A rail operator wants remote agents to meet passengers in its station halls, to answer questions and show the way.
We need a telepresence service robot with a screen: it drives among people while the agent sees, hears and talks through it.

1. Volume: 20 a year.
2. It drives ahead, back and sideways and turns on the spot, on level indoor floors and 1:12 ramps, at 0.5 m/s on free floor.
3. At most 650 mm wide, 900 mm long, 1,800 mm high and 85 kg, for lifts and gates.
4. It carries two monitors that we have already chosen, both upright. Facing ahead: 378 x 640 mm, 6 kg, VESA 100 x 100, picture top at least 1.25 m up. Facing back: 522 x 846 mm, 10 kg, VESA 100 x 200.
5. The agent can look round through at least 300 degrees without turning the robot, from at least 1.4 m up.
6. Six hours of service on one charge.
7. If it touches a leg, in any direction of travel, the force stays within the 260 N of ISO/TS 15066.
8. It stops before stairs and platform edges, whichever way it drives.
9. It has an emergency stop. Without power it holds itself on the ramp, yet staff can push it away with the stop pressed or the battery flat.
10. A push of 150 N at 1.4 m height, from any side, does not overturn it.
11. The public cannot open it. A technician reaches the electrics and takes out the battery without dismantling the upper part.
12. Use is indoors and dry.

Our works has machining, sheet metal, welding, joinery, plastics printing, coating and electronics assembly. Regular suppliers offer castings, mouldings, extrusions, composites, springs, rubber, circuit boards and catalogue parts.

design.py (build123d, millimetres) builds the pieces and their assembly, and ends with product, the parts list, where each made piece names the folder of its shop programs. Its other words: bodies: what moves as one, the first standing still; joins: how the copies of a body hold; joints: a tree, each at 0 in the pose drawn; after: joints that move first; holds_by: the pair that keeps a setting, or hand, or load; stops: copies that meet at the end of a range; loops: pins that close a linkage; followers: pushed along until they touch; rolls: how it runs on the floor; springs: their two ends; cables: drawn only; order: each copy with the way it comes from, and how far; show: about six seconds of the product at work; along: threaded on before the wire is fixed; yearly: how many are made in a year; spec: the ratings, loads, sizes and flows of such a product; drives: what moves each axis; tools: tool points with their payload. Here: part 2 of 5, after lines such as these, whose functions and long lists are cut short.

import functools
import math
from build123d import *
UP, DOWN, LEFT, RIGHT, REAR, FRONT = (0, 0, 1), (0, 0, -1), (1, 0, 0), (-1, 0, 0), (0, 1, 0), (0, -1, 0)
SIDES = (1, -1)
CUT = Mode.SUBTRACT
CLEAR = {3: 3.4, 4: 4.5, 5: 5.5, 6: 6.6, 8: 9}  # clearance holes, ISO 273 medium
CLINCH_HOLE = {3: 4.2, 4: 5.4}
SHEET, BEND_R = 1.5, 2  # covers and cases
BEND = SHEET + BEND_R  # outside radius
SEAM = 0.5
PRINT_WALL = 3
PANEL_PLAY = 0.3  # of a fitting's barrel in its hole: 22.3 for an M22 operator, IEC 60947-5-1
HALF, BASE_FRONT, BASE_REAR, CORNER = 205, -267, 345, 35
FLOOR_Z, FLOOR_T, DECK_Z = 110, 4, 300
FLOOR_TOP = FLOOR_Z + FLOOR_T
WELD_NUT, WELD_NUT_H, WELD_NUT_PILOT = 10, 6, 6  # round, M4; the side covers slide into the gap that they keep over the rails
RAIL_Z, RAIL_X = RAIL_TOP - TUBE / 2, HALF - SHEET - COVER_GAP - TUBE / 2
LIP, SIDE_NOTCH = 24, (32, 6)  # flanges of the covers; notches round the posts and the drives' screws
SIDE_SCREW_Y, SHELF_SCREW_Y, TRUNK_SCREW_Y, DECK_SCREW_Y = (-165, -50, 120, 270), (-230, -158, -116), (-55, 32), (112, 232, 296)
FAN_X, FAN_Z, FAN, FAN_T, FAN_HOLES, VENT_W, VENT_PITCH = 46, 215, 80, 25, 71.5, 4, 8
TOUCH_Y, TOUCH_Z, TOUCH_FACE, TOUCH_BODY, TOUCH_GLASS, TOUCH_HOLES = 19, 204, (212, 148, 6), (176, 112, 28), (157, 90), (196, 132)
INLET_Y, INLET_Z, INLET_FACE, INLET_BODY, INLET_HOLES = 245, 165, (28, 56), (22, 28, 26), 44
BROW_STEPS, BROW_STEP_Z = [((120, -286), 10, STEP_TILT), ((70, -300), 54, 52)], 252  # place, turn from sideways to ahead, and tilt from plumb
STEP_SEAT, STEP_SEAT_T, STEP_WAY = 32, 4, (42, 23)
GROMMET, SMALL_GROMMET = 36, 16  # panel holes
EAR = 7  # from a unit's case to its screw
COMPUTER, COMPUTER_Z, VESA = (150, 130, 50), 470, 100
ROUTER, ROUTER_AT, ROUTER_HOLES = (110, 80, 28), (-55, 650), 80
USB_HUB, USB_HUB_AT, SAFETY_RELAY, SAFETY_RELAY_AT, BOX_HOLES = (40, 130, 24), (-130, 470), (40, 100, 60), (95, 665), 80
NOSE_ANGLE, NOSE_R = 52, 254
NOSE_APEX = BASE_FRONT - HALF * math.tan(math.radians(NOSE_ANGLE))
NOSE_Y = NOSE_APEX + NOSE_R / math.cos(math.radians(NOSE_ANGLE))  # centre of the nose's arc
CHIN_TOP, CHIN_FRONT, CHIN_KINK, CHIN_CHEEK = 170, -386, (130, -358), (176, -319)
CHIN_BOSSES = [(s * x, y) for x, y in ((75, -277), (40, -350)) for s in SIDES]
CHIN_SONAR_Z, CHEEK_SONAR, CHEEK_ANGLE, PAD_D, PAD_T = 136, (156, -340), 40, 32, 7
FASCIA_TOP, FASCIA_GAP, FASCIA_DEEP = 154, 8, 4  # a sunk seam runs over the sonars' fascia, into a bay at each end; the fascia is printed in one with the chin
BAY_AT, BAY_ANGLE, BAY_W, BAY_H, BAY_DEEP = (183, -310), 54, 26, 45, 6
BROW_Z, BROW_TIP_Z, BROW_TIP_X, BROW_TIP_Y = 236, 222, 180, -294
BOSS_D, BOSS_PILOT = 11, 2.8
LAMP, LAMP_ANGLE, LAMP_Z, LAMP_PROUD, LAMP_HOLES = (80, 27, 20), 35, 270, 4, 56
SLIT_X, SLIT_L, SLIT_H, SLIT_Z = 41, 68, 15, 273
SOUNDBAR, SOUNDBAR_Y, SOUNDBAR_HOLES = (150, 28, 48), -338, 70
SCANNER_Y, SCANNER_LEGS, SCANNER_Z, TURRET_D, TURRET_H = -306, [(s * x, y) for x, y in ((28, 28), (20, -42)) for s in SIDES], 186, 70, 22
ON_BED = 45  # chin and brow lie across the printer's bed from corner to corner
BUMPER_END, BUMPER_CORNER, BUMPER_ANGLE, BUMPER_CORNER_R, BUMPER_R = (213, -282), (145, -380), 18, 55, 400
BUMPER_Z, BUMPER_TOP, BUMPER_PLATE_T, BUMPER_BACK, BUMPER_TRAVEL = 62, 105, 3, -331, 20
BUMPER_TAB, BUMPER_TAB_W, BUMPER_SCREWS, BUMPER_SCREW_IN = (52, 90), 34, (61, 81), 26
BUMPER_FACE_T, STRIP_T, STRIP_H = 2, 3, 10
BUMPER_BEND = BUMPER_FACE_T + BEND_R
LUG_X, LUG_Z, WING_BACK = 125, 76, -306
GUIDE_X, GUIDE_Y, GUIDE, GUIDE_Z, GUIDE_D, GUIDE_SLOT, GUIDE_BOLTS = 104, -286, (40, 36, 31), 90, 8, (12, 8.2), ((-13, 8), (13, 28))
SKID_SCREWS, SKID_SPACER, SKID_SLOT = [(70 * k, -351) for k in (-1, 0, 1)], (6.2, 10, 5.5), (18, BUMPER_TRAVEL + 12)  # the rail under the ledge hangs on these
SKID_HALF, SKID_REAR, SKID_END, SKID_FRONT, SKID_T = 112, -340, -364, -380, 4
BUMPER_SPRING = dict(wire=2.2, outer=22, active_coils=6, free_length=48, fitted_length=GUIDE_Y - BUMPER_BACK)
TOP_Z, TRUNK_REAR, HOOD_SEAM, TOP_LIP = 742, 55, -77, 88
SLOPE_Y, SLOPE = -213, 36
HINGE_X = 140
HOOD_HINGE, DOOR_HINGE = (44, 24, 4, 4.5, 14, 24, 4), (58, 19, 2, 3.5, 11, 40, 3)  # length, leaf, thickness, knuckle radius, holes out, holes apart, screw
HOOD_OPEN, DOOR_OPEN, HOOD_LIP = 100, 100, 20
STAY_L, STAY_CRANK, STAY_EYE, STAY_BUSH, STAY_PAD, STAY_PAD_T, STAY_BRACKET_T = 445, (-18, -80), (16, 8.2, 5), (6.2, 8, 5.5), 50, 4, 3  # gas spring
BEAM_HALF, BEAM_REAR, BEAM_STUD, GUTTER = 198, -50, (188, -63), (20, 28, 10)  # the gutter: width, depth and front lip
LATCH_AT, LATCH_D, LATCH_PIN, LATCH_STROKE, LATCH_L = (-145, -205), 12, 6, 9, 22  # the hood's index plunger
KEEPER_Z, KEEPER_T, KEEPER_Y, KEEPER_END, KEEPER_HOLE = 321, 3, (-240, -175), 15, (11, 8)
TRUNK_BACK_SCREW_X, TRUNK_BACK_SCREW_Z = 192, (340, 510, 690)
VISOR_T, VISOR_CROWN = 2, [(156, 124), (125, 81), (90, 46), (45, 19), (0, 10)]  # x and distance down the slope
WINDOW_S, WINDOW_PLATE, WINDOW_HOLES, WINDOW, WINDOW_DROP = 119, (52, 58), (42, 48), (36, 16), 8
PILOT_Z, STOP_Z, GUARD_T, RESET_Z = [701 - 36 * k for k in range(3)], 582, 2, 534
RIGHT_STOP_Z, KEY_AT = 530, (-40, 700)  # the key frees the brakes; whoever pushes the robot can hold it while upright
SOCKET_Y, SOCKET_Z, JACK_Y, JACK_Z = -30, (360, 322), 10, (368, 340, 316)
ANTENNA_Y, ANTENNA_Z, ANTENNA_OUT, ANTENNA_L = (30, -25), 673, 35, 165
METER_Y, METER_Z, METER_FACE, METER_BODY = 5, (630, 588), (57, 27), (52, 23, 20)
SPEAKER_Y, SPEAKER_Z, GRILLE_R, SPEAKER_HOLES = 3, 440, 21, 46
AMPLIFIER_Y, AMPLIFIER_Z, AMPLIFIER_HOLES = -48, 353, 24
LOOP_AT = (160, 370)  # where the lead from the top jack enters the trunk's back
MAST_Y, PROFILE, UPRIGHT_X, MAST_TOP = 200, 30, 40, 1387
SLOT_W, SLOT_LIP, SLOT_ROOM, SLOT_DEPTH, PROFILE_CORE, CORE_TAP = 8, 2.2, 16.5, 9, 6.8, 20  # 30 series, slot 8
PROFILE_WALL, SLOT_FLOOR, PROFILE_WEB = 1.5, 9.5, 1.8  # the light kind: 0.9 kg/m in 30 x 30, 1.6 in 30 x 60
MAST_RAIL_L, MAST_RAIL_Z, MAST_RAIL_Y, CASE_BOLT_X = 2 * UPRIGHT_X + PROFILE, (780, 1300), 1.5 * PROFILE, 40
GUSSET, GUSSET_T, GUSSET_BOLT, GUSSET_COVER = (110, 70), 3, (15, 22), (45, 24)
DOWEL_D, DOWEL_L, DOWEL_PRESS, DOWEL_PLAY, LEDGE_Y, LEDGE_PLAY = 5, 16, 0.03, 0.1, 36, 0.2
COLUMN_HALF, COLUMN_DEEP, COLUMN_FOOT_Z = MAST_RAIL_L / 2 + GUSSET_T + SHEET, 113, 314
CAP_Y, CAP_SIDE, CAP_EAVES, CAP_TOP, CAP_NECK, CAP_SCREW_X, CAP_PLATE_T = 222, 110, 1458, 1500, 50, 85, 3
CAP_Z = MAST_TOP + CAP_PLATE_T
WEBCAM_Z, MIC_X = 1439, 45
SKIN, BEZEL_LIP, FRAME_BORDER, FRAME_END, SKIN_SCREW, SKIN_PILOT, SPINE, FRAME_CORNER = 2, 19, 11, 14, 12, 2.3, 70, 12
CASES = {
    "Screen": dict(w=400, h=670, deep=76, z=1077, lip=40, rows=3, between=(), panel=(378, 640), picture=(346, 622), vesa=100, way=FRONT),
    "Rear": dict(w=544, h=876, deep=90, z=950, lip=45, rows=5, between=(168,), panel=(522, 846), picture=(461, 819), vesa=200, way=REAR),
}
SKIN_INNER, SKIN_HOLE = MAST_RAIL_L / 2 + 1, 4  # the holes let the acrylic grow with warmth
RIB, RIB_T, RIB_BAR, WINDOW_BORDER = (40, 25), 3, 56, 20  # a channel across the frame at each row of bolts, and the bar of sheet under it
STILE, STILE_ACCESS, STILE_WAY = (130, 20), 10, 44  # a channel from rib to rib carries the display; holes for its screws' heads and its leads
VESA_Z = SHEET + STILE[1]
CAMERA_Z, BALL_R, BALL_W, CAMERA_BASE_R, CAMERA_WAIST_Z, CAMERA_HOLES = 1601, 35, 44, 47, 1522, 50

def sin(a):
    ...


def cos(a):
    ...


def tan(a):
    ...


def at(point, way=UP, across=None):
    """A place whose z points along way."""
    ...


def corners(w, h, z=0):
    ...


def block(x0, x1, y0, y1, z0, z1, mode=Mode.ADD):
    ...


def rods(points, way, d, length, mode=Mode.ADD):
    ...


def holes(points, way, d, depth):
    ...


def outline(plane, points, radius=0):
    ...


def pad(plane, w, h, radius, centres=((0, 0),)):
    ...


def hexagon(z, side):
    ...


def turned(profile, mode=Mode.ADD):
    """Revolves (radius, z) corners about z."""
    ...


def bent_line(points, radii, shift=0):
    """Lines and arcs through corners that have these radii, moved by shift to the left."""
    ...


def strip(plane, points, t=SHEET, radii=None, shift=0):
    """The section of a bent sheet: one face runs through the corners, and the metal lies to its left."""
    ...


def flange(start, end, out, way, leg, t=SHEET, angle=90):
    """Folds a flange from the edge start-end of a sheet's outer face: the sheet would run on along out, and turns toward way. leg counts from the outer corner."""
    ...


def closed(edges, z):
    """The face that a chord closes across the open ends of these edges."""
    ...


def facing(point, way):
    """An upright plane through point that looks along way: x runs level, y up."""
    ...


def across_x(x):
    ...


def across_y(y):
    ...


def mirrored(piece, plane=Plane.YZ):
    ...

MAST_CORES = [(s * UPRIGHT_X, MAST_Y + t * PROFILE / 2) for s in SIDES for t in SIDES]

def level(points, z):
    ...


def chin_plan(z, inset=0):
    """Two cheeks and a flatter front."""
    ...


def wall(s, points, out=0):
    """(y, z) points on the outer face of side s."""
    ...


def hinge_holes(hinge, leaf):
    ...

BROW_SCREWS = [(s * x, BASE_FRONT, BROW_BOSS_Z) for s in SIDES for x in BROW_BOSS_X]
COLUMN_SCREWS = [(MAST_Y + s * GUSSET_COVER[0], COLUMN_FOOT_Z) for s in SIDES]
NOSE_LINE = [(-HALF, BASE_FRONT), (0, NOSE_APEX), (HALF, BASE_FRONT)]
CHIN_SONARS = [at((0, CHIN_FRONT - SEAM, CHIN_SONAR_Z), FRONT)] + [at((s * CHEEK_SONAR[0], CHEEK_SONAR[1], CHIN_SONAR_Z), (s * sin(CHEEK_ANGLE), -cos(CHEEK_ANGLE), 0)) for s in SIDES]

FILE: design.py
SCANNER_SCREWS = [(x, SCANNER_Y + y) for x, y in SCANNER_LEGS]
SCANNER_WAY = (0, SCANNER_Y + 10)
LAMPS = [facing((s * (NOSE_R + LAMP_PROUD) * sin(LAMP_ANGLE), NOSE_Y - (NOSE_R + LAMP_PROUD) * cos(LAMP_ANGLE), LAMP_Z), (s * sin(LAMP_ANGLE), -cos(LAMP_ANGLE), 0)) for s in SIDES]
LAMP_SCREWS = [lamp.location * at((s * LAMP_HOLES / 2, 0, -LAMP[2] - PRINT_WALL), DOWN) for lamp in LAMPS for s in SIDES]
SOUNDBAR_SCREWS = [(s * SOUNDBAR_HOLES / 2, SOUNDBAR_Y + SOUNDBAR[1] / 2 + EAR) for s in SIDES]
SOUNDBAR_Z = BROW_Z + 12
FRONT_STEPS = [facing((s * x, y, BROW_STEP_Z), (s * cos(turn), -sin(turn), 0)).location * Rot(90 - tilt, 0, 0) for (x, y), turn, tilt in BROW_STEPS for s in SIDES]
OFF_BED = Pos(0, BASE_FRONT, 0) * Rot(0, 0, -ON_BED)


def on_bed(piece):
    tip = HALF * cos(ON_BED) - 1
    with BuildPart() as part:
        with Locations(OFF_BED.inverse()):
            add(piece)
        block(-tip, HALF, -HALF, tip, 0, DECK_Z, Mode.INTERSECT)  # blunts the two sharp ends
    return part.part


def make_chin():
    under, bay_z = CHIN_TOP - PRINT_WALL, FASCIA_TOP + FASCIA_GAP - BAY_H / 2
    bays = [facing((s * BAY_AT[0], BAY_AT[1], bay_z), (s * sin(BAY_ANGLE), -cos(BAY_ANGLE), 0)) for s in SIDES]
    with BuildPart() as seam:
        block(-HALF, HALF, BAY_AT[1], CHIN_FRONT - 1, FASCIA_TOP, FASCIA_TOP + FASCIA_GAP)
        extrude(chin_plan(FASCIA_TOP, FASCIA_DEEP), FASCIA_GAP, dir=UP, mode=CUT)
    with BuildPart() as part:
        extrude(chin_plan(FLOOR_TOP), CHIN_TOP - FLOOR_TOP, dir=UP)
        extrude(chin_plan(FLOOR_TOP, PRINT_WALL), FASCIA_TOP - PRINT_WALL - FLOOR_TOP, dir=UP, mode=CUT)
        extrude(chin_plan(FLOOR_TOP, PRINT_WALL + FASCIA_DEEP), under - FLOOR_TOP, dir=UP, mode=CUT)
        for bay in bays:
            extrude(pad(bay.offset(-BAY_DEEP - PRINT_WALL), BAY_W + 2 * PRINT_WALL, BAY_H + 2 * PRINT_WALL, PRINT_WALL), BAY_DEEP + 1)
            extrude(pad(bay, BAY_W, BAY_H, 3), BAY_DEEP, both=True, mode=CUT)
        add(seam.part, mode=CUT)
        rods(level(CHIN_BOSSES, FLOOR_TOP), UP, BOSS_D, under - FLOOR_TOP)
        holes(level(CHIN_BOSSES, FLOOR_TOP), UP, BOSS_PILOT, 14)
        with Locations(*CHIN_SONARS):  # flat seats for the sonars' heads and nuts
            Cylinder(PAD_D / 2, PAD_T, align=(Align.CENTER, Align.CENTER, Align.MAX))
            Cylinder(9 + PANEL_PLAY, 3 * PAD_T, mode=CUT)
        holes(level(SCANNER_SCREWS, under), UP, CLEAR[3], PRINT_WALL)
        holes(level([SCANNER_WAY], under), UP, 14, PRINT_WALL)
    return on_bed(part.part)


def make_brow():
    """The band over the scanner's slot: two lamp pockets, two sound slits, and tips that drop at the sides."""
    inside = BROW_Z + PRINT_WALL
    with BuildPart() as part:
        extrude(closed(bent_line(NOSE_LINE, [NOSE_R]), BROW_TIP_Z), DECK_Z - BROW_TIP_Z, dir=UP)
        extrude(outline(across_x(0), [(BASE_FRONT, BROW_TIP_Z), (BROW_TIP_Y, BROW_Z), (NOSE_APEX, BROW_Z), (NOSE_APEX, BROW_TIP_Z)]), HALF, both=True, mode=CUT)
        block(-BROW_TIP_X, BROW_TIP_X, BASE_FRONT, NOSE_APEX, BROW_TIP_Z, BROW_Z, CUT)
        room = [(PRINT_WALL / sin(NOSE_ANGLE) - HALF, BASE_FRONT), (0, NOSE_APEX + PRINT_WALL / cos(NOSE_ANGLE)), (HALF - PRINT_WALL / sin(NOSE_ANGLE), BASE_FRONT)]
        extrude(closed(bent_line(room, [NOSE_R - PRINT_WALL]), inside), DECK_Z - inside, dir=UP, mode=CUT)
        for x, y, z in BROW_SCREWS:
            block(x - BOSS_D / 2, x + BOSS_D / 2, y, y - 16, inside, z + BOSS_D / 2)
        holes(BROW_SCREWS, FRONT, BOSS_PILOT, 14)
        for lamp in LAMPS:
            behind = lamp.offset(-LAMP_PROUD - 5)
            with BuildPart(mode=Mode.PRIVATE) as pocket:
                extrude(pad(behind, LAMP[0] + 7, LAMP[1] + 7, 8), 5)
                extrude(pad(behind, LAMP[0] + 7, LAMP[1] + 7, 8), LAMP_PROUD + 5 - LAMP[2] - PRINT_WALL)
                rods([(0, NOSE_Y, BROW_Z)], UP, 2 * NOSE_R - PRINT_WALL, DECK_Z, Mode.INTERSECT)
            add(pocket.part)
            extrude(pad(lamp, LAMP[0] + 1, LAMP[1] + 1, 6), -LAMP[2], mode=CUT)
            with Locations(lamp.offset(-LAMP[2])):
                Cylinder(4, 3 * PRINT_WALL, mode=CUT)
        with Locations(*LAMP_SCREWS):
            Cylinder(CLEAR[3] / 2, 3 * PRINT_WALL, mode=CUT)
        extrude(pad(across_y(SOUNDBAR_Y - SOUNDBAR[1] / 2), SLIT_L, SLIT_H, SLIT_H, [(s * SLIT_X, SLIT_Z) for s in SIDES]), SOUNDBAR[1], mode=CUT)
        rods(level(SOUNDBAR_SCREWS, inside), UP, BOSS_D, SOUNDBAR_Z - inside)
        holes(level(SOUNDBAR_SCREWS, SOUNDBAR_Z), DOWN, BOSS_PILOT, 11)
        for sensor in FRONT_STEPS:  # a leaning seat, and a hole in the floor that the sensor goes in and looks out through
            with BuildPart(mode=Mode.PRIVATE) as seat:
                extrude(pad(Plane(sensor), STEP_SEAT, 2 * STEP_SEAT, 6, [(0, -STEP_SEAT / 2)]), -STEP_SEAT_T)
                split(bisect_by=Plane.XY.offset(inside))
            add(seat.part)
            with Locations(sensor):
                Cylinder(9 + PANEL_PLAY, 3 * STEP_SEAT_T, mode=CUT)
            look = sensor.z_axis.direction
            window = Plane(sensor.position + look * ((sensor.position.Z - BROW_Z - PRINT_WALL / 2) / -look.Z), x_dir=(look.X, look.Y, 0), z_dir=UP)
            extrude(pad(window, *STEP_WAY, 10), PRINT_WALL / 2, both=True, mode=CUT)
    return on_bed(part.part)


BUMPER_LINE = [(-BUMPER_END[0], BUMPER_END[1]), (-BUMPER_CORNER[0], BUMPER_CORNER[1]), (0, BUMPER_CORNER[1] - BUMPER_CORNER[0] * tan(BUMPER_ANGLE)), BUMPER_CORNER, BUMPER_END]
BUMPER_RADII = [BUMPER_CORNER_R, BUMPER_R, BUMPER_CORNER_R]


def on_wing(s, along, inward, z):
    """A point by the bumper's straight wing on side s, measured from the wing's end."""
    end = Vector(s * BUMPER_END[0], BUMPER_END[1], z)
    way = (Vector(s * BUMPER_CORNER[0], BUMPER_CORNER[1], z) - end).normalized()
    return end + way * along + Vector(way.Y, -way.X) * (s * inward)


BUMPER_TAPS = [tuple(on_wing(s, along, BUMPER_SCREW_IN, BUMPER_TOP)) for s in SIDES for along in BUMPER_SCREWS]


def make_bumper_face():
    """Hangs on two tabs; a knock presses its upper edge against the plate's."""
    knee, top = BUMPER_TOP - BUMPER_BEND, BUMPER_TOP + BUMPER_PLATE_T
    with BuildPart() as part:
        extrude(strip(Plane.XY.offset(BUMPER_Z), BUMPER_LINE, BUMPER_FACE_T, BUMPER_RADII), top - BUMPER_Z, dir=UP)
        for s in SIDES:
            gap = [on_wing(s, along, inward, 0) for along, inward in ((BUMPER_TAB[0] - BUMPER_FACE_T, -1), (BUMPER_TAB[1] + BUMPER_FACE_T, -1), (BUMPER_TAB[1] + BUMPER_FACE_T, BUMPER_BEND), (BUMPER_TAB[0] - BUMPER_FACE_T, BUMPER_BEND))]
            extrude(outline(Plane.XY.offset(knee), [tuple(p)[:2] for p in gap]), top - knee, dir=UP, mode=CUT)
            start, end = (on_wing(s, along, 0, knee) for along in BUMPER_TAB)
            flange(start, end, UP, on_wing(s, BUMPER_TAB[0], 1, knee) - start, BUMPER_TAB_W, BUMPER_FACE_T)
        holes(BUMPER_TAPS, DOWN, CLEAR[3], BUMPER_FACE_T)
    return part.part


def make_bumper_plate():
    """The white ledge; the lug along its rear edge carries the pins and presses the switches."""
    top, knee = BUMPER_TOP + BUMPER_PLATE_T, BUMPER_BACK - 2 * BUMPER_PLATE_T
    with BuildPart() as part:
        extrude(closed(bent_line(BUMPER_LINE, BUMPER_RADII, BUMPER_FACE_T + SEAM), BUMPER_TOP), BUMPER_PLATE_T, dir=UP)
        side = [(LUG_X + 4, knee), (LUG_X + 4, WING_BACK), (LUG_X + 40, WING_BACK), (LUG_X + 52, BUMPER_END[1] + BUMPER_BEND)]
        extrude(outline(Plane.XY.offset(BUMPER_TOP), side + [(-x, y) for x, y in side[::-1]]), BUMPER_PLATE_T, dir=UP, mode=CUT)
        flange((-LUG_X, knee, top), (LUG_X, knee, top), REAR, DOWN, top - LUG_Z, BUMPER_PLATE_T)
        holes([(s * GUIDE_X, BUMPER_BACK, GUIDE_Z) for s in SIDES], FRONT, CLEAR[6], BUMPER_PLATE_T)
        holes(BUMPER_TAPS, UP, 3, BUMPER_PLATE_T)
        extrude(pad(Plane.XY.offset(BUMPER_TOP), 10, 10 + BUMPER_TRAVEL, 5, [(x, y - BUMPER_TRAVEL / 2) for x, y in CHIN_BOSSES if y < knee]), BUMPER_PLATE_T, mode=CUT)  # room for the chin's screws
        extrude(pad(Plane.XY.offset(BUMPER_TOP), *SKID_SLOT, SKID_SLOT[0], [(x, y - BUMPER_TRAVEL / 2) for x, y in SKID_SCREWS]), BUMPER_PLATE_T, mode=CUT)  # and for the rail's spacers
    return part.part


def make_bumper_rail():
    """Hangs from the floor plate, just under the ledge: a foot on the bumper stands on it, not on the pins."""
    with BuildPart() as part:
        with BuildSketch() as plan:
            with BuildLine():
                Polyline((SKID_HALF, SKID_END), (SKID_HALF, SKID_REAR), (-SKID_HALF, SKID_REAR), (-SKID_HALF, SKID_END))
                ThreePointArc((-SKID_HALF, SKID_END), (0, SKID_FRONT), (SKID_HALF, SKID_END))
            make_face()
            fillet(plan.vertices(), 4)
        extrude(amount=SKID_T, dir=UP)
        holes(level(SKID_SCREWS, 0), UP, CLEAR[6], SKID_T)
    return part.part


def make_bumper_strip():
    with BuildPart() as part:
        extrude(strip(Plane.XY, BUMPER_LINE, STRIP_T, BUMPER_RADII, -STRIP_T), STRIP_H, dir=UP)
    return part.part


PIN_THREAD_L, PIN_BODY_D, PIN_GROOVE, PIN_CLIP_T = 12, 14, 6, 0.7  # the groove takes a DIN 6799 clip
PIN_SHOULDER = GUIDE_Y - BUMPER_BACK - BUMPER_TRAVEL
PIN_CLIP_Z = GUIDE_Y + GUIDE[1] - BUMPER_BACK


def make_bumper_pin():
    """Its shoulder ends the bumper's way in, its clip the way out."""
    r, end, groove = GUIDE_D / 2, PIN_CLIP_Z + 3, PIN_CLIP_Z + PIN_CLIP_T + 0.05
    with BuildPart() as part:
        turned([(0, -PIN_THREAD_L), (2.3, -PIN_THREAD_L), (3, 0.7 - PIN_THREAD_L), (3, -2), (2.3, -2), (2.3, 0), (PIN_BODY_D / 2, 0), (PIN_BODY_D / 2, PIN_SHOULDER), (r, PIN_SHOULDER), (r, PIN_CLIP_Z),
                (PIN_GROOVE / 2, PIN_CLIP_Z), (PIN_GROOVE / 2, groove), (r, groove), (r, end - 0.5), (r - 0.5, end), (0, end)])
    return part.part


def make_bumper_guide():
    """Its bore is a level slot, so that a knock on a corner can slew the bumper."""
    with BuildPart() as part:
        block(-GUIDE[0] / 2, GUIDE[0] / 2, 0, GUIDE[1], -GUIDE[2], 0)
        extrude(pad(Plane.XZ, *GUIDE_SLOT, GUIDE_D, [(0, GUIDE_Z - FLOOR_Z)]), -GUIDE[1], mode=CUT)
        holes(level(GUIDE_BOLTS, 0), DOWN, CLEAR[4], GUIDE[2])
    return part.part


def make_bumper_spring():
    with BuildPart() as part:
        rods([(0, 0, 0)], UP, BUMPER_SPRING["outer"], BUMPER_SPRING["fitted_length"])
        holes([(0, 0, 0)], UP, BUMPER_SPRING["outer"] - 2 * BUMPER_SPRING["wire"], BUMPER_SPRING["fitted_length"])
    return part.part


# ---------------------------------------------------------------- trunk and hood
HOOD_AXES = [at((s * HINGE_X, HOOD_SEAM, TOP_Z + HOOD_HINGE[3]), UP, LEFT) for s in SIDES]
HOOD_SCREWS = {leaf: [tuple((axis * Pos(p)).position)[:2] for axis in HOOD_AXES for p in hinge_holes(HOOD_HINGE, leaf)] for leaf in SIDES}
TRUNK_BACK_SCREWS = [(s * TRUNK_BACK_SCREW_X, TRUNK_REAR, z) for s in SIDES for z in TRUNK_BACK_SCREW_Z]
SPEAKER_STUDS = [(SPEAKER_Y + y, SPEAKER_Z + z) for y, z, _ in corners(SPEAKER_HOLES, SPEAKER_HOLES)]
AMPLIFIER_SCREWS = [(AMPLIFIER_Y + s * AMPLIFIER_HOLES / 2, AMPLIFIER_Z) for s in SIDES]
COMPUTER_SCREWS = [(x, TRUNK_REAR, COMPUTER_Z + z) for x, z, _ in corners(VESA, VESA)]  # VESA 100
ROUTER_SCREWS = [(ROUTER_AT[0] + s * ROUTER_HOLES / 2, TRUNK_REAR, ROUTER_AT[1]) for s in SIDES]
USB_HUB_SCREWS, SAFETY_RELAY_SCREWS = [[(x, TRUNK_REAR, z + s * BOX_HOLES / 2) for s in SIDES] for x, z in (USB_HUB_AT, SAFETY_RELAY_AT)]
BOX_SCREWS = COMPUTER_SCREWS + ROUTER_SCREWS + SAFETY_RELAY_SCREWS + USB_HUB_SCREWS
BEAM_Z, BEAM_STUDS = TOP_Z - 2 * SHEET, [(s * BEAM_STUD[0], BEAM_STUD[1]) for s in SIDES]
ON_SLOPE = Plane((0, SLOPE_Y, TOP_Z), x_dir=RIGHT, z_dir=(0, -sin(SLOPE), cos(SLOPE)))  # the hood's sloping face; y runs downhill
WINDOW_SCREWS = [(x, WINDOW_S + s) for x, s, _ in corners(*WINDOW_HOLES)]


@functools.cache
def trunk_side():
    front, rear, top = HOOD_SEAM + SEAM, TRUNK_REAR - SHEET - BEND, TOP_Z - SHEET
    with BuildPart() as part:
        extrude(strip(across_y(front), [(HALF - LIP, DECK_Z), (HALF, DECK_Z), (HALF, top), (HALF - TOP_LIP, top)]), rear - front, dir=REAR)
        flange((HALF, rear, DECK_Z + BEND + 1), (HALF, rear, top - BEND - 1), REAR, RIGHT, LIP)
        holes([(RAIL_X, y, DECK_Z) for y in TRUNK_SCREW_Y], UP, CLEAR[4], SHEET)
        holes([(x, y, top) for x, y in HOOD_SCREWS[1] if x > 0], DOWN, CLEAR[4], SHEET)
        holes([(*BEAM_STUD, top)], DOWN, 4, SHEET)
        holes([(x, y - SHEET, z) for x, y, z in TRUNK_BACK_SCREWS if x > 0], FRONT, CLINCH_HOLE[4], SHEET)
    return part.part


def make_trunk_side_left():
    with BuildPart() as part:
        add(trunk_side())
        holes(wall(1, [(0, z) for z in (*PILOT_Z, STOP_Z)] + [(SOCKET_Y, z) for z in SOCKET_Z] + [KEY_AT]), RIGHT, 22 + PANEL_PLAY, SHEET)
        holes(wall(1, [(0, RESET_Z)]), RIGHT, 19 + PANEL_PLAY, SHEET)
        holes(wall(1, [(JACK_Y, z) for z in JACK_Z]), RIGHT, 10 + PANEL_PLAY, SHEET)
    return part.part


def make_trunk_side_right():
    with BuildPart() as part:
        add(mirrored(trunk_side()))
        holes(wall(-1, [(y, ANTENNA_Z) for y in ANTENNA_Y]), LEFT, 6.5, SHEET)  # SMA bulkheads
        extrude(pad(across_x(-HALF), METER_BODY[0] + 0.4, METER_BODY[1] + 0.4, 0.5, [(METER_Y, z) for z in METER_Z]), SHEET, mode=CUT)
        holes(wall(-1, [(0, RIGHT_STOP_Z)]), LEFT, 22 + PANEL_PLAY, SHEET)
        holes(wall(-1, SPEAKER_STUDS), LEFT, 3, SHEET)
        holes(wall(-1, AMPLIFIER_SCREWS), LEFT, CLEAR[3], SHEET)
        with BuildSketch(facing((-HALF, SPEAKER_Y, SPEAKER_Z), LEFT)):
            for radius, start, sweep in ((GRILLE_R, 15, 60), (GRILLE_R - 9, 70, 40)):
                for quarter in range(4):
                    with BuildLine(mode=Mode.PRIVATE) as line:
                        CenterArc((0, 0), radius, start + 90 * quarter, sweep)
                    SlotArc(line.line.edge(), 3)
            Circle(2)
        extrude(amount=SHEET, mode=CUT)
    return part.part


def make_trunk_back():
    """The body's back and the fixed part of its top."""
    with BuildPart() as part:
        extrude(strip(across_x(0), [(TRUNK_REAR, DECK_Z), (TRUNK_REAR, TOP_Z), (HOOD_SEAM + SEAM, TOP_Z)]), HALF, both=True)
        holes(TRUNK_BACK_SCREWS + BOX_SCREWS, FRONT, CLEAR[4], SHEET)
        holes(level(HOOD_SCREWS[1], TOP_Z), DOWN, CLEAR[4], SHEET)
        holes([(LOOP_AT[0], TRUNK_REAR, LOOP_AT[1])], FRONT, SMALL_GROMMET, SHEET)
        extrude(pad(across_y(TRUNK_REAR), 80, VENT_W, VENT_W, [(s * 50, 560 + VENT_PITCH * k) for s in SIDES for k in range(5)]), SHEET, mode=CUT)  # air comes in here
    return part.part


def make_hinge_beam():
    """Carries the hinges' load to the side walls. Its trough lies under the hood's seam, and drains at both ends, clear of the electrics."""
    web, (wide, deep, lip) = HOOD_SEAM + SHEET, GUTTER
    with BuildPart() as part:
        extrude(strip(across_x(0), [(BEAM_REAR, BEAM_Z), (web, BEAM_Z), (web, BEAM_Z - deep), (web - wide, BEAM_Z - deep), (web - wide, BEAM_Z - deep + lip)]), BEAM_HALF, both=True)
        holes(level(HOOD_SCREWS[1], BEAM_Z), DOWN, CLINCH_HOLE[4], SHEET)
        holes(level(BEAM_STUDS, BEAM_Z), DOWN, CLEAR[4], SHEET)
    return part.part


HOOD_LINE = [(-HALF, HOOD_SEAM - SEAM), *NOSE_LINE, (HALF, HOOD_SEAM - SEAM)]
HOOD_RADII = [BEND, NOSE_R, BEND]
ROOF_LINE = [(HOOD_SEAM - SEAM, TOP_Z), (SLOPE_Y, TOP_Z), (SLOPE_Y - HALF, TOP_Z - HALF * tan(SLOPE))]


def make_hood_wall():
    """One strip, rolled round the nose; its upper edge follows the underside of the hood's top."""
    roof = bent_line(ROOF_LINE, [BEND], SHEET)
    low = [roof[-1] @ 1, ((roof[-1] @ 1).X, DECK_Z), (ROOF_LINE[0][0], DECK_Z), roof[0] @ 0]
    under_roof = Solid.extrude(across_x(-2 * HALF) * Face(Wire(roof + [Edge.make_line(a, b) for a, b in zip(low, low[1:])])), (4 * HALF, 0, 0))
    with BuildPart() as part:
        for edge in bent_line(HOOD_LINE, HOOD_RADII):
            skin = (Face.extrude(edge, (0, 0, TOP_Z)) & under_roof).faces()[0]
            inward = skin.normal_at().dot(Vector(0, NOSE_Y, skin.center().Z) - skin.center()) > 0
            add(Solid.thicken(skin, SHEET if inward else -SHEET))
    return part.part


def slope_plan(depth, inset=0):
    """The hood's plan, where it crosses the slope at a depth below its face."""
    plan = Solid.extrude(closed(bent_line(HOOD_LINE, HOOD_RADII, inset), 0), (0, 0, 2 * TOP_Z))
    return (Face.make_rect(4 * HALF, 4 * HALF, ON_SLOPE.offset(-depth)) & plan).faces()[0]


def make_hood_top():
    knee, rear = BEND * tan(SLOPE / 2), HOOD_SEAM - SEAM - BEND
    with BuildPart() as part:
        extrude(slope_plan(SHEET), SHEET, dir=ON_SLOPE.z_dir)
        split(bisect_by=Plane(ON_SLOPE.from_local_coords((0, knee + SHEET)), z_dir=ON_SLOPE.y_dir))
        extrude(strip(across_x(0), [(rear, TOP_Z), ROOF_LINE[1], tuple(ON_SLOPE.from_local_coords((0, knee + SHEET)))[1:]], SHEET), HALF, both=True)
        flange((2 * BEND - HALF, rear, TOP_Z), (HALF - 2 * BEND, rear, TOP_Z), REAR, DOWN, HOOD_LIP, SHEET)  # carries the hinges' load to the walls
        holes(level(HOOD_SCREWS[-1], TOP_Z), DOWN, CLINCH_HOLE[4], SHEET)
        holes([ON_SLOPE.from_local_coords(p) for p in WINDOW_SCREWS], -ON_SLOPE.z_dir, CLEAR[3], SHEET)
        extrude(pad(ON_SLOPE, *WINDOW, 2, [(0, WINDOW_S + WINDOW_DROP)]), -SHEET, mode=CUT)
    return part.part


def make_hood_keeper():
    """Welded inside the hood's right wall. The wall swings forward as the hood opens, so an upright pin through it keeps the hood shut."""
    (x, y), root = LATCH_AT, SHEET - HALF
    with BuildPart() as part:
        extrude(outline(Plane.XY.offset(KEEPER_Z), [(root, KEEPER_Y[0]), (x + KEEPER_END, y - KEEPER_END), (x + KEEPER_END, y + KEEPER_END), (root, KEEPER_Y[1])]), KEEPER_T, dir=UP)
        fillet(part.edges().filter_by(Axis.Z).group_by(Axis.X)[-1], 6)
        extrude(pad(Plane.XY.offset(KEEPER_Z), *KEEPER_HOLE, KEEPER_HOLE[1], [LATCH_AT]), KEEPER_T, mode=CUT)
    return part.part


# The gas spring stands inside the hood's left wall. Shut, it pushes almost at the hinges' axis; its full stroke ends the hood's way
HINGE_AT = Vector(HOOD_SEAM, TOP_Z + HOOD_HINGE[3])
STAY_TOP, STAY_TOP_OPEN = [HINGE_AT + Vector(STAY_CRANK).rotate(Axis.Z, -angle) for angle in (0, HOOD_OPEN)]
STAY_Y = sum(SHELF_SCREW_Y[1:]) / 2
STAY_FOOT = Vector(STAY_Y, STAY_TOP_OPEN.Y - math.sqrt(STAY_L ** 2 - (STAY_TOP_OPEN.X - STAY_Y) ** 2))
STAY_STROKE = STAY_L - (STAY_TOP - STAY_FOOT).length
STAY_NUT, STAY_EDGE = 5.2, 14
STAY_SEAT_X = HALF - SHEET - STAY_PAD_T - STAY_NUT
STAY_X = STAY_SEAT_X - STAY_BUSH[2] / 2


def make_stay_pad():
    """Welded inside the hood, with the upper stud at its origin."""
    with BuildPart() as part:
        extrude(pad(Plane.XY, STAY_PAD, STAY_PAD, 6, [(STAY_PAD / 2 - STAY_EDGE, STAY_PAD / 2 - STAY_EDGE)]), STAY_PAD_T)
        holes([(0, 0, 0)], UP, 6, STAY_PAD_T)
    return part.part


def make_stay_bracket():
    t, half, screws = STAY_BRACKET_T, 12, [(RAIL_X, y, DECK_Z) for y in SHELF_SCREW_Y[1:]]
    knee = STAY_SEAT_X - t
    with BuildPart() as part:
        extrude(pad(Plane.XY.offset(DECK_Z), 26, 58, 3, [(RAIL_X - 5, STAY_Y)]), t)
        block(knee, HALF, STAY_Y - half - t, STAY_Y + half + t, DECK_Z, DECK_Z + t, CUT)
        flange((knee, STAY_Y - half, DECK_Z), (knee, STAY_Y + half, DECK_Z), LEFT, UP, STAY_FOOT.Y + half - DECK_Z, t)
        holes(screws, UP, CLEAR[4], t)
        holes([(STAY_SEAT_X, STAY_Y, STAY_FOOT.Y)], LEFT, 6, t)
    return part.part


def make_visor():
    """The black panel on the slope, in the slope's own coordinates."""
    crown = VISOR_CROWN + [(-x, s) for x, s in VISOR_CROWN[-2::-1]]
    rim = lambda x: (x, (SLOPE_Y - NOSE_Y + math.sqrt(NOSE_R ** 2 - x ** 2)) / cos(SLOPE) - 2)
    with BuildPart() as part:
        with BuildSketch():
            with BuildLine():
                Spline(*crown)
                Spline(crown[-1], *[rim(x) for x in range(-120, 121, 40)], crown[0])
            make_face()
        extrude(amount=VISOR_T)
        holes(level(WINDOW_SCREWS, 0), UP, CLEAR[3], VISOR_T)
        extrude(pad(Plane.XY, *WINDOW, 2, [(0, WINDOW_S + WINDOW_DROP)]), VISOR_T, mode=CUT)
    return part.part


def make_window_plate():
    with BuildPart() as part:
        extrude(pad(Plane.XY, *WINDOW_PLATE, 4), VISOR_T)
        holes(corners(*WINDOW_HOLES), UP, CLEAR[3], VISOR_T)
        extrude(pad(Plane.XY, *WINDOW, 2, [(0, WINDOW_DROP)]), VISOR_T, mode=CUT)
    return part.part

def profile_section(cells):
    """A T-slot profile of one or two 30 mm cells along y, hollow in its corners and between the cells."""
    face, middles = PROFILE / 2, [(k - (cells - 1) / 2) * PROFILE for k in range(cells)]
    flank, corner = (SLOT_ROOM - SLOT_FLOOR) / 2, face - SLOT_ROOM / 2 - 2 * PROFILE_WALL
    side = [(SLOT_W / 2, 0), (SLOT_W / 2, -SLOT_LIP), (SLOT_ROOM / 2, -SLOT_LIP), (SLOT_ROOM / 2, flank - SLOT_DEPTH), (SLOT_FLOOR / 2, -SLOT_DEPTH)]
    slots = [Pos(s * face, y) * Rot(0, 0, -90 * s) for s in SIDES for y in middles] + [Pos(0, s * face * cells) * Rot(0, 0, 90 - 90 * s) for s in SIDES]
    slant, waist = PROFILE - SLOT_DEPTH - SLOT_FLOOR / 2 - PROFILE_WEB / cos(45), corner + PROFILE_WALL
    hollow = [(slant - SLOT_DEPTH, SLOT_DEPTH), (slant - waist, waist), (face - PROFILE_WEB, waist)]
    hollow += [(x, -y) for x, y in hollow[::-1]]
    with BuildSketch() as sketch:
        RectangleRounded(PROFILE, PROFILE * cells, 2)
        with Locations(*slots):
            Polygon(*side[::-1], *[(-x, y) for x, y in side], align=None, mode=CUT)
        with Locations(*[(0, y) for y in middles]):
            Circle(PROFILE_CORE / 2, mode=CUT)
        with Locations(*corners(PROFILE - 2 * PROFILE_WALL - corner, PROFILE * cells - 2 * PROFILE_WALL - corner)):
            RectangleRounded(corner, corner, 0.5, mode=CUT)
        if cells == 2:
            Polygon(*hollow[::-1], *[(-x, y) for x, y in hollow], align=None, mode=CUT)
    return sketch.sketch


UPRIGHT_L = MAST_TOP - FLOOR_TOP
DOWEL_HOLES = [(PROFILE / 2, 0, z - FLOOR_TOP) for z in MAST_RAIL_Z]


def make_upright():
    with BuildPart() as part:
        extrude(profile_section(2), UPRIGHT_L)
        holes([(0, s * PROFILE / 2, z) for s in SIDES for z in (0, UPRIGHT_L - CORE_TAP)], UP, 8, CORE_TAP)
        holes(DOWEL_HOLES, RIGHT, DOWEL_D + DOWEL_PLAY, PROFILE)
    return part.part


def make_mast_rail():
    with BuildPart() as part:
        extrude(profile_section(1), MAST_RAIL_L / 2, both=True)
        holes([(0, 0, -MAST_RAIL_L / 2), (0, 0, MAST_RAIL_L / 2 - CORE_TAP)], UP, 8, CORE_TAP)
    return part.part


GUSSET_RAILS = [(s * MAST_RAIL_Y, 0) for s in SIDES]
GUSSET_BOLTS = [(s * GUSSET_BOLT[0], s * GUSSET_BOLT[1]) for s in SIDES]
GUSSET_TAPS = [(s * GUSSET_COVER[0], GUSSET_COVER[1]) for s in SIDES]
GUSSET_DOWELS = [(0, 0)] + [(s * LEDGE_Y, -(PROFILE + DOWEL_D) / 2 - LEDGE_PLAY) for s in SIDES]  # one sets the height on the upright; a case's rail rests on each of the others until it is screwed
GUSSETS = {s: [facing((s * MAST_RAIL_L / 2, MAST_Y, z), (s, 0, 0)).location for z in MAST_RAIL_Z] for s in SIDES}


def make_gusset():
    with BuildPart() as part:
        extrude(pad(Plane.XY, *GUSSET, 5), GUSSET_T)
        for points, d in ((GUSSET_RAILS, CLEAR[8]), (GUSSET_BOLTS, CLEAR[6]), (GUSSET_TAPS, 3), (GUSSET_DOWELS, DOWEL_D - DOWEL_PRESS)):
            holes(level(points, 0), UP, d, GUSSET_T)
    return part.part


def on_gussets(s, points, out):
    return [gusset * Pos(*p, out) for gusset in GUSSETS[s] for p in points]


def column_cover(s):
    """Half of the column; its front and back stop where the display cases close it."""
    front, rear, inner, foot = MAST_Y - COLUMN_DEEP / 2, MAST_Y + COLUMN_DEEP / 2, COLUMN_HALF - SHEET - BEND_R, DECK_Z + BEND_R + SEAM
    line = [(s * SEAM, front), (s * COLUMN_HALF, front), (s * COLUMN_HALF, rear), (s * SEAM, rear)][::s]
    with BuildPart() as part:
        extrude(strip(Plane.XY.offset(foot), line, SHEET), MAST_TOP - SEAM - foot, dir=UP)
        for case, y in ((CASES["Screen"], front), (CASES["Rear"], rear)):
            block(0, s * COLUMN_HALF, y - SHEET - BEND_R, y + SHEET + BEND_R, case["z"] - case["h"] / 2, MAST_TOP, CUT)
        extrude(pad(across_x(s * inner), 30, 15, 15, [(MAST_Y + t * (MAST_RAIL_Y + 7.5), z) for t in SIDES for z in MAST_RAIL_Z]), s * 3 * SHEET, mode=CUT)  # round the rails' screws
        for points, d in ((GUSSET_BOLTS, 12), (GUSSET_TAPS, CLEAR[3])):
            with Locations(*on_gussets(s, points, GUSSET_T)):
                Cylinder(d / 2, 4 * SHEET, mode=CUT)
        holes([(s * inner, y, z) for y, z in COLUMN_SCREWS], (s, 0, 0), CLEAR[3], 3 * SHEET)
    return part.part


def make_column_cover_left():
    return column_cover(1)


def make_column_cover_right():
    return column_cover(-1)


CAP_SCREWS = [(s * CAP_SCREW_X, CAP_Y) for s in SIDES]


def make_cap_plate():
    with BuildPart() as part:
        extrude(hexagon(0, CAP_SIDE), CAP_PLATE_T)
        block(-CAP_SIDE, CAP_SIDE, MAST_Y - CAP_Y - COLUMN_DEEP / 2, MAST_Y - CAP_Y + COLUMN_DEEP / 2, 0, CAP_PLATE_T, Mode.INTERSECT)
        for points, d in ((MAST_CORES, CLEAR[8]), (CAP_SCREWS, 4), ([(0, MAST_Y)], GROMMET)):
            holes([(x, y - CAP_Y, 0) for x, y in points], UP, d, CAP_PLATE_T)
    return part.part


CAP_FRONT = -CAP_SIDE * cos(30)
SCREEN_TOP = CASES["Screen"]["z"] + CASES["Screen"]["h"] / 2


def make_cap():
    eaves, top, shrink = CAP_EAVES - CAP_Z, CAP_TOP - CAP_Z, PRINT_WALL / cos(30)
    with BuildPart() as room:
        loft([hexagon(0, CAP_SIDE - shrink), hexagon(eaves - 1.5, CAP_SIDE - shrink), hexagon(top - 4, CAP_NECK)], ruled=True)
        holes([(x, 0, 0) for x, _ in CAP_SCREWS], UP, BOSS_D, top)  # two bosses run up into the roof, each with a rib to both walls beside it
        with Locations(*[Rot(0, 0, end) * Pos(CAP_SCREW_X, 0) * Rot(0, 0, s * 30) for end in (0, 180) for s in SIDES]):
            Box(CAP_SIDE - CAP_SCREW_X, PRINT_WALL, top, align=(Align.MIN, Align.CENTER, Align.MIN), mode=CUT)
    with BuildPart() as part:
        loft([hexagon(0, CAP_SIDE), hexagon(eaves, CAP_SIDE), hexagon(top, CAP_NECK)], ruled=True)
        add(room.part, mode=CUT)
        holes([(x, 0, 0) for x, _ in CAP_SCREWS], UP, BOSS_PILOT, 14)
        block(-CAP_SIDE, CAP_SIDE, -CAP_SIDE, MAST_Y - COLUMN_DEEP / 2 - CAP_Y, 0, SCREEN_TOP + 1 - CAP_Z, CUT)  # steps over the screen's case
        holes([(0, CAP_FRONT, WEBCAM_Z - CAP_Z)], REAR, 22 + 2 * PANEL_PLAY, 2 * PRINT_WALL)
        extrude(pad(across_y(CAP_FRONT), 5, 19, 5, [(MIC_X, SCREEN_TOP - CAP_Z)]), -2 * PRINT_WALL, mode=CUT)  # a notch that drops over the microphone's lead
        holes([(s * CAMERA_HOLES / 2, 0, top) for s in SIDES], DOWN, CLEAR[4], 2 * PRINT_WALL)
        holes([(0, 0, top)], DOWN, 20, 2 * PRINT_WALL)
    return part.part


# ---------------------------------------------------------------- display cases: x across, y up, z from the mast toward the viewer
def case_place(case):
    return facing(Vector(0, MAST_Y, case["z"]) + Vector(case["way"]) * 2 * PROFILE, case["way"]).location


def frame_size(case):
    return case["w"] / 2 - SKIN, case["h"] / 2 - SKIN, case["deep"] - SKIN


def screw_rows(case):
    reach = frame_size(case)[1] - BEND - 8
    return [reach * (2 * k / (case["rows"] - 1) - 1) for k in range(case["rows"])]


def end_screws(case):
    return [s * (frame_size(case)[0] - 40) for s in SIDES]


def trim_screws(case):
    w, h, _ = frame_size(case)
    return [(x, y) for x, y, _ in corners(2 * w - 18, 2 * h - 18)]


def back_screws(case):
    """In the left one of the two back skins."""
    w, h, _ = frame_size(case)
    return [(x, s * (h - FRAME_CORNER)) for x in (SPINE + 5, *case["between"], w - FRAME_CORNER) for s in SIDES] + [(w - FRAME_CORNER, 0)]


def bolt_rows(case):
    return [z - case["z"] for z in MAST_RAIL_Z]


def case_bolts(case):
    return [(s * CASE_BOLT_X, y) for y in bolt_rows(case) for s in SIDES]


def case_tray(case, z, way, lip):
    """A plate whose outer face lies at z, with four flanges turned toward way."""
    w, h, _ = frame_size(case)
    block(BEND - w, w - BEND, BEND - h, h - BEND, z, z + SHEET * way[2])
    for s in SIDES:
        flange((s * (w - BEND), BEND + 1 - h, z), (s * (w - BEND), h - BEND - 1, z), (s, 0, 0), way, lip)
        flange((BEND + 1 - w, s * (h - BEND), z), (w - BEND - 1, s * (h - BEND), z), (0, s, 0), way, lip)
        holes([(s * w, y, z + SKIN_SCREW * way[2]) for y in screw_rows(case)], (-s, 0, 0), SKIN_PILOT, SHEET)
        holes([(x, s * h, z + SKIN_SCREW * way[2]) for x in end_screws(case)], (0, -s, 0), SKIN_PILOT, SHEET)


CASE_WAY_Y = -215  # the leads enter here, below the display's back box


def back_frame(case):
    w, h, _ = frame_size(case)
    wide, edges = w - WINDOW_BORDER - SPINE, [WINDOW_BORDER - h, *[y + s * RIB_BAR / 2 for y in bolt_rows(case) for s in (-1, 1)], h - WINDOW_BORDER]
    with BuildPart() as part:
        case_tray(case, 0, UP, case["lip"])
        for low, top in zip(edges[::2], edges[1::2]):
            if top > low:
                extrude(pad(Plane.XY, wide, top - low, 8, [(s * (SPINE + wide / 2), (low + top) / 2) for s in SIDES]), SHEET, mode=CUT)
        holes(corners(VESA, case["vesa"]), UP, STILE_ACCESS, SHEET)
        holes(level(case_bolts(case), 0), UP, CLEAR[6], SHEET)
        holes([(s * x, y, 0) for s in SIDES for x, y in back_screws(case)], UP, SKIN_PILOT, SHEET)
        holes([(0, CASE_WAY_Y, 0)], UP, GROMMET, SHEET)
    return part.part


def rib(case):
    """Welded inside the frame: it carries a pull on the case's side to the bolts."""
    half, tall = RIB[0] / 2, RIB[1]
    with BuildPart() as part:
        extrude(strip(across_x(0), [(-half, tall), (-half, 0), (half, 0), (half, tall)], RIB_T), frame_size(case)[0] - BEND, both=True)
        holes([(s * CASE_BOLT_X, 0, 0) for s in SIDES], UP, CLEAR[6], RIB_T)
    return part.part


def stile(case):
    """Its legs are welded to the frame and its ends to the ribs, which makes a closed box behind the display."""
    (low, top), half = bolt_rows(case), STILE[0] / 2
    start, end = low + RIB[0] / 2, top - RIB[0] / 2
    with BuildPart() as part:
        extrude(strip(across_y(start), [(half, SHEET), (half, VESA_Z), (-half, VESA_Z), (-half, SHEET)], SHEET), end - start, dir=REAR)
        holes(corners(VESA, case["vesa"], VESA_Z), DOWN, CLEAR[4], SHEET)  # VESA 100 x 100 and 100 x 200
        if start < CASE_WAY_Y:
            holes([(0, CASE_WAY_Y, VESA_Z)], DOWN, STILE_WAY, SHEET)
    return part.part


def case_window(case):
    w, h, _ = frame_size(case)
    return 2 * (w - FRAME_BORDER), 2 * (h - FRAME_END)


def bezel(case):
    deep = frame_size(case)[2]
    with BuildPart() as part:
        case_tray(case, deep, DOWN, BEZEL_LIP)
        extrude(pad(Plane.XY.offset(deep), *case_window(case), 1), -SHEET, mode=CUT)
        holes(level(trim_screws(case), deep), DOWN, SKIN_PILOT, SHEET)
    return part.part


def skin(w, h, screws, centre=(0, 0)):
    with BuildPart() as part:
        extrude(pad(Plane.XY, w, h, 1, [centre]), SKIN)
        holes(level(screws, 0), UP, SKIN_HOLE, SKIN)
    return part.part


def skin_rows(case):
    return [s * (frame_size(case)[2] / 2 - SKIN_SCREW) for s in SIDES]


def side_skin(case):
    return skin(frame_size(case)[2], case["h"], [(x, y) for x in skin_rows(case) for y in screw_rows(case)])


def end_skin(case):
    return skin(case["w"] - 2 * SKIN - SEAM, frame_size(case)[2], [(x, y) for x in end_screws(case) for y in skin_rows(case)])


def back_skin(case):
    return skin(case["w"] / 2 - SKIN_INNER, case["h"], back_screws(case), ((case["w"] / 2 + SKIN_INNER) / 2, 0))


def trim(case):
    with BuildPart() as part:
        add(skin(case["w"], case["h"], trim_screws(case)))
        extrude(pad(Plane.XY, *case_window(case), 1), SKIN, mode=CUT)
    return part.part


def make_screen_frame():
    return back_frame(CASES["Screen"])


def make_screen_rib():
    return rib(CASES["Screen"])


def make_screen_stile():
    return stile(CASES["Screen"])


def make_screen_bezel():
    return bezel(CASES["Screen"])


def make_screen_side():
    return side_skin(CASES["Screen"])


def make_screen_end():
    return end_skin(CASES["Screen"])


def make_screen_back():
    return back_skin(CASES["Screen"])


def make_screen_trim():
    return trim(CASES["Screen"])


def make_rear_frame():
    return back_frame(CASES["Rear"])


def make_rear_rib():
    return rib(CASES["Rear"])


def make_rear_stile():
    return stile(CASES["Rear"])


def make_rear_bezel():
    return bezel(CASES["Rear"])


def make_rear_side():
    return side_skin(CASES["Rear"])


def make_rear_end():
    return end_skin(CASES["Rear"])


def make_rear_back():
    return back_skin(CASES["Rear"])


def make_rear_trim():
    return trim(CASES["Rear"])


# ---------------------------------------------------------------- standard parts
BUTTON_HEAD = {3: (5.7, 1.65, 2), 4: (7.6, 2.2, 2.5), 5: (9.5, 2.75, 3), 6: (10.5, 3.3, 4), 8: (14, 4.4, 5)}  # ISO 7380: across, high, key
CAP_HEAD = {3: (5.5, 3, 2.5), 4: (7, 4, 3), 5: (8.5, 5, 4), 6: (10, 6, 5)}  # ISO 4762
PAN_HEAD = {2.9: (5.5, 2.4), 3.5: (6.6, 2.9), 4.2: (8, 3.4)}
CLINCH_BODY = {3: (6.3, 1.5), 4: (7.9, 2)}


def hex_prism(flats, z, high, mode=Mode.ADD):
    extrude(hexagon(z, flats / 2 / cos(30)), high, mode=mode)


def shank(d, length):
    return [(d / 2, 0), (d / 2, 0.12 * d - length), (0.38 * d, -length), (0, -length)]


@functools.cache
def make_button_screw(d, length):
    """Ordered with a centre pin in its socket, which keeps common hex keys out."""
    across, high, key = BUTTON_HEAD[d]
    with BuildPart() as part:
        turned([(0, high), (0.66 * key, high), (0.42 * across, 0.55 * high), (across / 2, 0.15 * high), (across / 2, 0), *shank(d, length)])
        hex_prism(key, high, -0.6 * high, CUT)
        rods([(0, 0, 0.3 * high)], UP, 0.45 * key, 0.6 * high)
    return part.part


@functools.cache
def make_cap_screw(d, length):
    across, high, key = CAP_HEAD[d]
    with BuildPart() as part:
        turned([(0, high), (0.45 * across, high), (across / 2, 0.9 * high), (across / 2, 0), *shank(d, length)])
        hex_prism(key, high, -0.55 * high, CUT)
    return part.part


@functools.cache
def make_tapping_screw(d, length):
    """Ordered with a hex socket and a centre pin, too."""
    across, high = PAN_HEAD[d]
    with BuildPart() as part:
        turned([(0, high), (0.33 * across, high), (across / 2, high / 2), (across / 2, 0), (d / 2, 0), (d / 2, 0.8 * d - length), (0.1 * d, -length), (0, -length)])
        hex_prism(0.4 * across, high, -high / 2, CUT)
        rods([(0, 0, 0.4 * high)], UP, 0.18 * across, high / 2)
    return part.part


@functools.cache
def make_nut(d, flats, high):
    with BuildPart() as part:
        hex_prism(flats, 0, high)
        holes([(0, 0, 0)], UP, d, high)
    return part.part


@functools.cache
def make_ring(bore, across, high):
    """Washers, standoffs, ring nuts and the rings of a bearing."""
    with BuildPart() as part:
        rods([(0, 0, 0)], UP, across, high)
        holes([(0, 0, 0)], UP, bore, high)
    return part.part


@functools.cache
def make_clinch_nut(d):
    across, high = CLINCH_BODY[d]
    with BuildPart() as part:
        turned([(d / 2, -0.9), (CLINCH_HOLE[d] / 2, -0.9), (CLINCH_HOLE[d] / 2, 0), (across / 2, 0), (across / 2, high), (d / 2, high)])
    return part.part


def make_weld_nut():
    with BuildPart() as part:
        rods([(0, 0, 0)], UP, WELD_NUT, WELD_NUT_H)
        rods([(0, 0, 0)], DOWN, WELD_NUT_PILOT - 0.1, 0.6)
        holes([(0, 0, WELD_NUT_H)], DOWN, 4, WELD_NUT_H + 0.6)
    return part.part


def make_stud(d, length):
    with BuildPart() as part:
        rods([(0, 0, 0)], UP, d, length)
    return part.part


def make_dowel():
    with BuildPart() as part:
        rods([(0, 0, 0)], UP, DOWEL_D, DOWEL_L)
        chamfer(part.edges().filter_by(GeomType.CIRCLE), 0.5)
    return part.part


def make_e_clip(groove, across, high):
    with BuildPart() as part:
        rods([(0, 0, 0)], UP, across, high)
        holes([(0, 0, 0)], UP, groove, high)
        block(0, across, -0.42 * groove, 0.42 * groove, 0, high, CUT)
    return part.part


def make_slot_nut():
    """z = 0 is the profile's face; the slot runs along y. A sprung ball keeps it where it is put."""
    half = [(SLOT_W / 2 - 0.1, -0.4), (SLOT_W / 2 - 0.1, -SLOT_LIP), (SLOT_ROOM / 2 - 0.3, -SLOT_LIP), (SLOT_ROOM / 2 - 0.3, -4.3), (SLOT_W / 2 + 0.3, -8)]
    with BuildPart() as part:
        extrude(outline(Plane.XZ, half + [(-x, z) for x, z in half[::-1]]), 8, both=True)
        holes([(0, 0, 0)], DOWN, 6, 8)
        with Locations((0, 5.5, 1.5 - SLOT_DEPTH)):
            Sphere(1.5)
    return part.part


@functools.cache
def make_grommet(hole, t):
    r = hole / 2
    with BuildPart() as part:
        turned([(r - 3, -2), (r + 1.5, -2), (r + 1.5, 0), (r, 0), (r, t), (r + 1.5, t), (r + 1.5, t + 2), (r - 3, t + 2)])
    return part.part


# ---------------------------------------------------------------- bought units; a panel fitting has the panel's face at z = 0
def make_fitting(head, d, length, tail=0):
    """A round head, given as (radius, z) corners from its axis out, on a threaded barrel."""
    with BuildPart() as part:
        turned([*head, (head[-1][0], 0), (d / 2, 0), (d / 2, -length), (0, -length)])
        if tail:
            block(-d / 4, d / 4, -d / 4, d / 4, -length, -length - tail)
    return part.part


def make_push_button():
    return make_fitting([(0, 3.5), (7.5, 3.5), (7.5, 1.5), (8.3, 1.5), (8.3, 3), (10, 3), (11, 1.5)], 19, 20, 8)


def make_sonar():
    return make_fitting([(0, 2), (7, 2), (7, 1.5), (8, 1.5), (8, 2.5), (11.5, 2.5), (12.5, 1.5)], 18, 18, 4)


def make_step_sensor():
    return make_fitting([(0, 2), (7, 2), (7, 3), (11, 3)], 18, 16, 4)


def make_pilot_lamp():
    return make_fitting([(0, 9), (13.5, 9), (14.5, 8)], 22, 24, 8)


def make_pilot_lens():
    with BuildPart() as part:
        turned([(0, 9), (12, 9), (12, 13), (10, 15), (0, 16)])
    return part.part


def make_stop_button():
    return make_fitting([(0, 30), (13, 29), (20, 25), (20, 20), (10, 18), (10, 10), (14.5, 10)], 22, 30, 12)


def make_stop_guard():
    with BuildPart() as part:
        turned([(11.2, 0), (29, 0), (31, 36), (28.5, 36), (27, GUARD_T), (11.2, GUARD_T)])
        rods([(0, -40, 44)], REAR, 46, 80, CUT)
    return part.part


def make_key_switch():
    """A spring turns it back to rest, where its key comes out."""
    with BuildPart() as part:
        add(make_fitting([(0, 9), (13, 9), (14.5, 7)], 22, 30, 12))
        block(-0.8, 0.8, -4, 4, 3, 9, CUT)
    return part.part


def make_data_socket():
    with BuildPart() as part:
        extrude(pad(Plane.XY, 28, 31, 4), 5)
        rods([(0, 0, 0)], DOWN, 22, 22)
        block(-3, 3, -7, 7, 5, -5, CUT)
    return part.part


def make_jack():
    return make_fitting([(0, -5), (1.8, -5), (1.8, 8), (5.5, 8), (5.5, 4), (8, 4)], 10, 14, 4)


def make_lead_boot():
    return make_fitting([(0, 22), (2.5, 22), (5, 6), (8, 5)], 10, 14)


def make_isolator():
    with BuildPart() as part:
        add(make_fitting([(0, 8), (17, 8), (19, 6)], 22, 30, 8))
        block(-4, 4, -16, 16, 8, 24)
    return part.part


def make_main_fuse():
    return make_fitting([(0, 16), (9, 16), (10, 5), (14, 5)], 22, 36, 8)


def make_webcam():
    return make_fitting([(0, 1), (5, 1), (8, 3), (13, 3), (14, 2)], 22, 24, 6)


def make_antenna():
    with BuildPart() as part:
        turned([(0, ANTENNA_OUT + 5), (5, ANTENNA_OUT + 5), (5, 8), (6, 8), (6, 0), (3.175, 0), (3.175, -10), (0, -10)])
        with Locations(at((0, 0, ANTENNA_OUT), REAR)):
            Cone(6, 3.5, ANTENNA_L, align=(Align.CENTER, Align.CENTER, Align.MIN))
    return part.part


def make_meter():
    """Snaps into its cut-out by a sprung arm at each end."""
    w, h, deep = METER_BODY
    with BuildPart() as part:
        extrude(pad(Plane.XY, *METER_FACE, 1.5), 2.5)
        block(-19, 19, -8, 8, 2, 2.5, CUT)
        block(4 - w / 2, w / 2 - 4, -h / 2, h / 2, 0, -deep)
        for s in SIDES:
            arm = [(w / 2 - 4, -deep), (w / 2, -deep), (w / 2, -7), (w / 2 + 0.8, -SHEET), (w / 2, -SHEET), (w / 2, -SEAM), (w / 2 - 1.2, -SEAM), (w / 2 - 1.2, 2 - deep), (w / 2 - 4, 2 - deep)]
            extrude(outline(Plane.XZ, [(s * x, z) for x, z in arm]), 4, both=True)
    return part.part


def make_meter_window():
    with BuildPart() as part:
        block(-19, 19, -8, 8, 2, 2.5)
    return part.part


def make_touch_panel():
    with BuildPart() as part:
        extrude(pad(Plane.XY, *TOUCH_FACE[:2], 4), TOUCH_FACE[2])
        block(-TOUCH_BODY[0] / 2, TOUCH_BODY[0] / 2, -TOUCH_BODY[1] / 2, TOUCH_BODY[1] / 2, 0, -TOUCH_BODY[2])
        block(-TOUCH_GLASS[0] / 2, TOUCH_GLASS[0] / 2, -TOUCH_GLASS[1] / 2, TOUCH_GLASS[1] / 2, TOUCH_FACE[2] - 2, TOUCH_FACE[2], CUT)
        holes(corners(*TOUCH_HOLES), UP, CLEAR[3], TOUCH_FACE[2])
    return part.part


def make_glass(w, h):
    with BuildPart() as part:
        block(-w / 2, w / 2, -h / 2, h / 2, 0, 1)
    return part.part


def make_charge_inlet():
    """Its two sockets and its pilot contact lie sunk in an insulator, out of a finger's or a coin's reach."""
    with BuildPart() as part:
        extrude(pad(Plane.XY, *INLET_FACE, 5), 3)
        block(-INLET_BODY[0] / 2, INLET_BODY[0] / 2, -INLET_BODY[1] / 2, INLET_BODY[1] / 2, 4, -INLET_BODY[2])
        block(-8, 8, -11, 11, 4, -12, CUT)
        extrude(pad(Plane.XY.offset(-12), 12, 18, 3), 12)
        holes([(-2, -5, 0), (-2, 5, 0), (3, 0, 0)], DOWN, 2.5, 18)
        holes([(0, s * INLET_HOLES / 2, 0) for s in SIDES], UP, CLEAR[3], 3)
    return part.part


def make_speaker():
    with BuildPart() as part:
        extrude(pad(Plane.XY, 54, 54, 4), 2)
        turned([(0, 2), (24, 2), (16, 14), (16, 26), (0, 26)])
        turned([(0, 0), (23, 0), (7, 8), (0, 6)], CUT)
        holes(corners(SPEAKER_HOLES, SPEAKER_HOLES), UP, CLEAR[3], 2)
    return part.part


def make_amplifier():
    with BuildPart() as part:
        extrude(pad(Plane.XY, 36, 50, 3), 16)
        holes([(s * AMPLIFIER_HOLES / 2, 0, 0) for s in SIDES], UP, 3, 8)
    return part.part
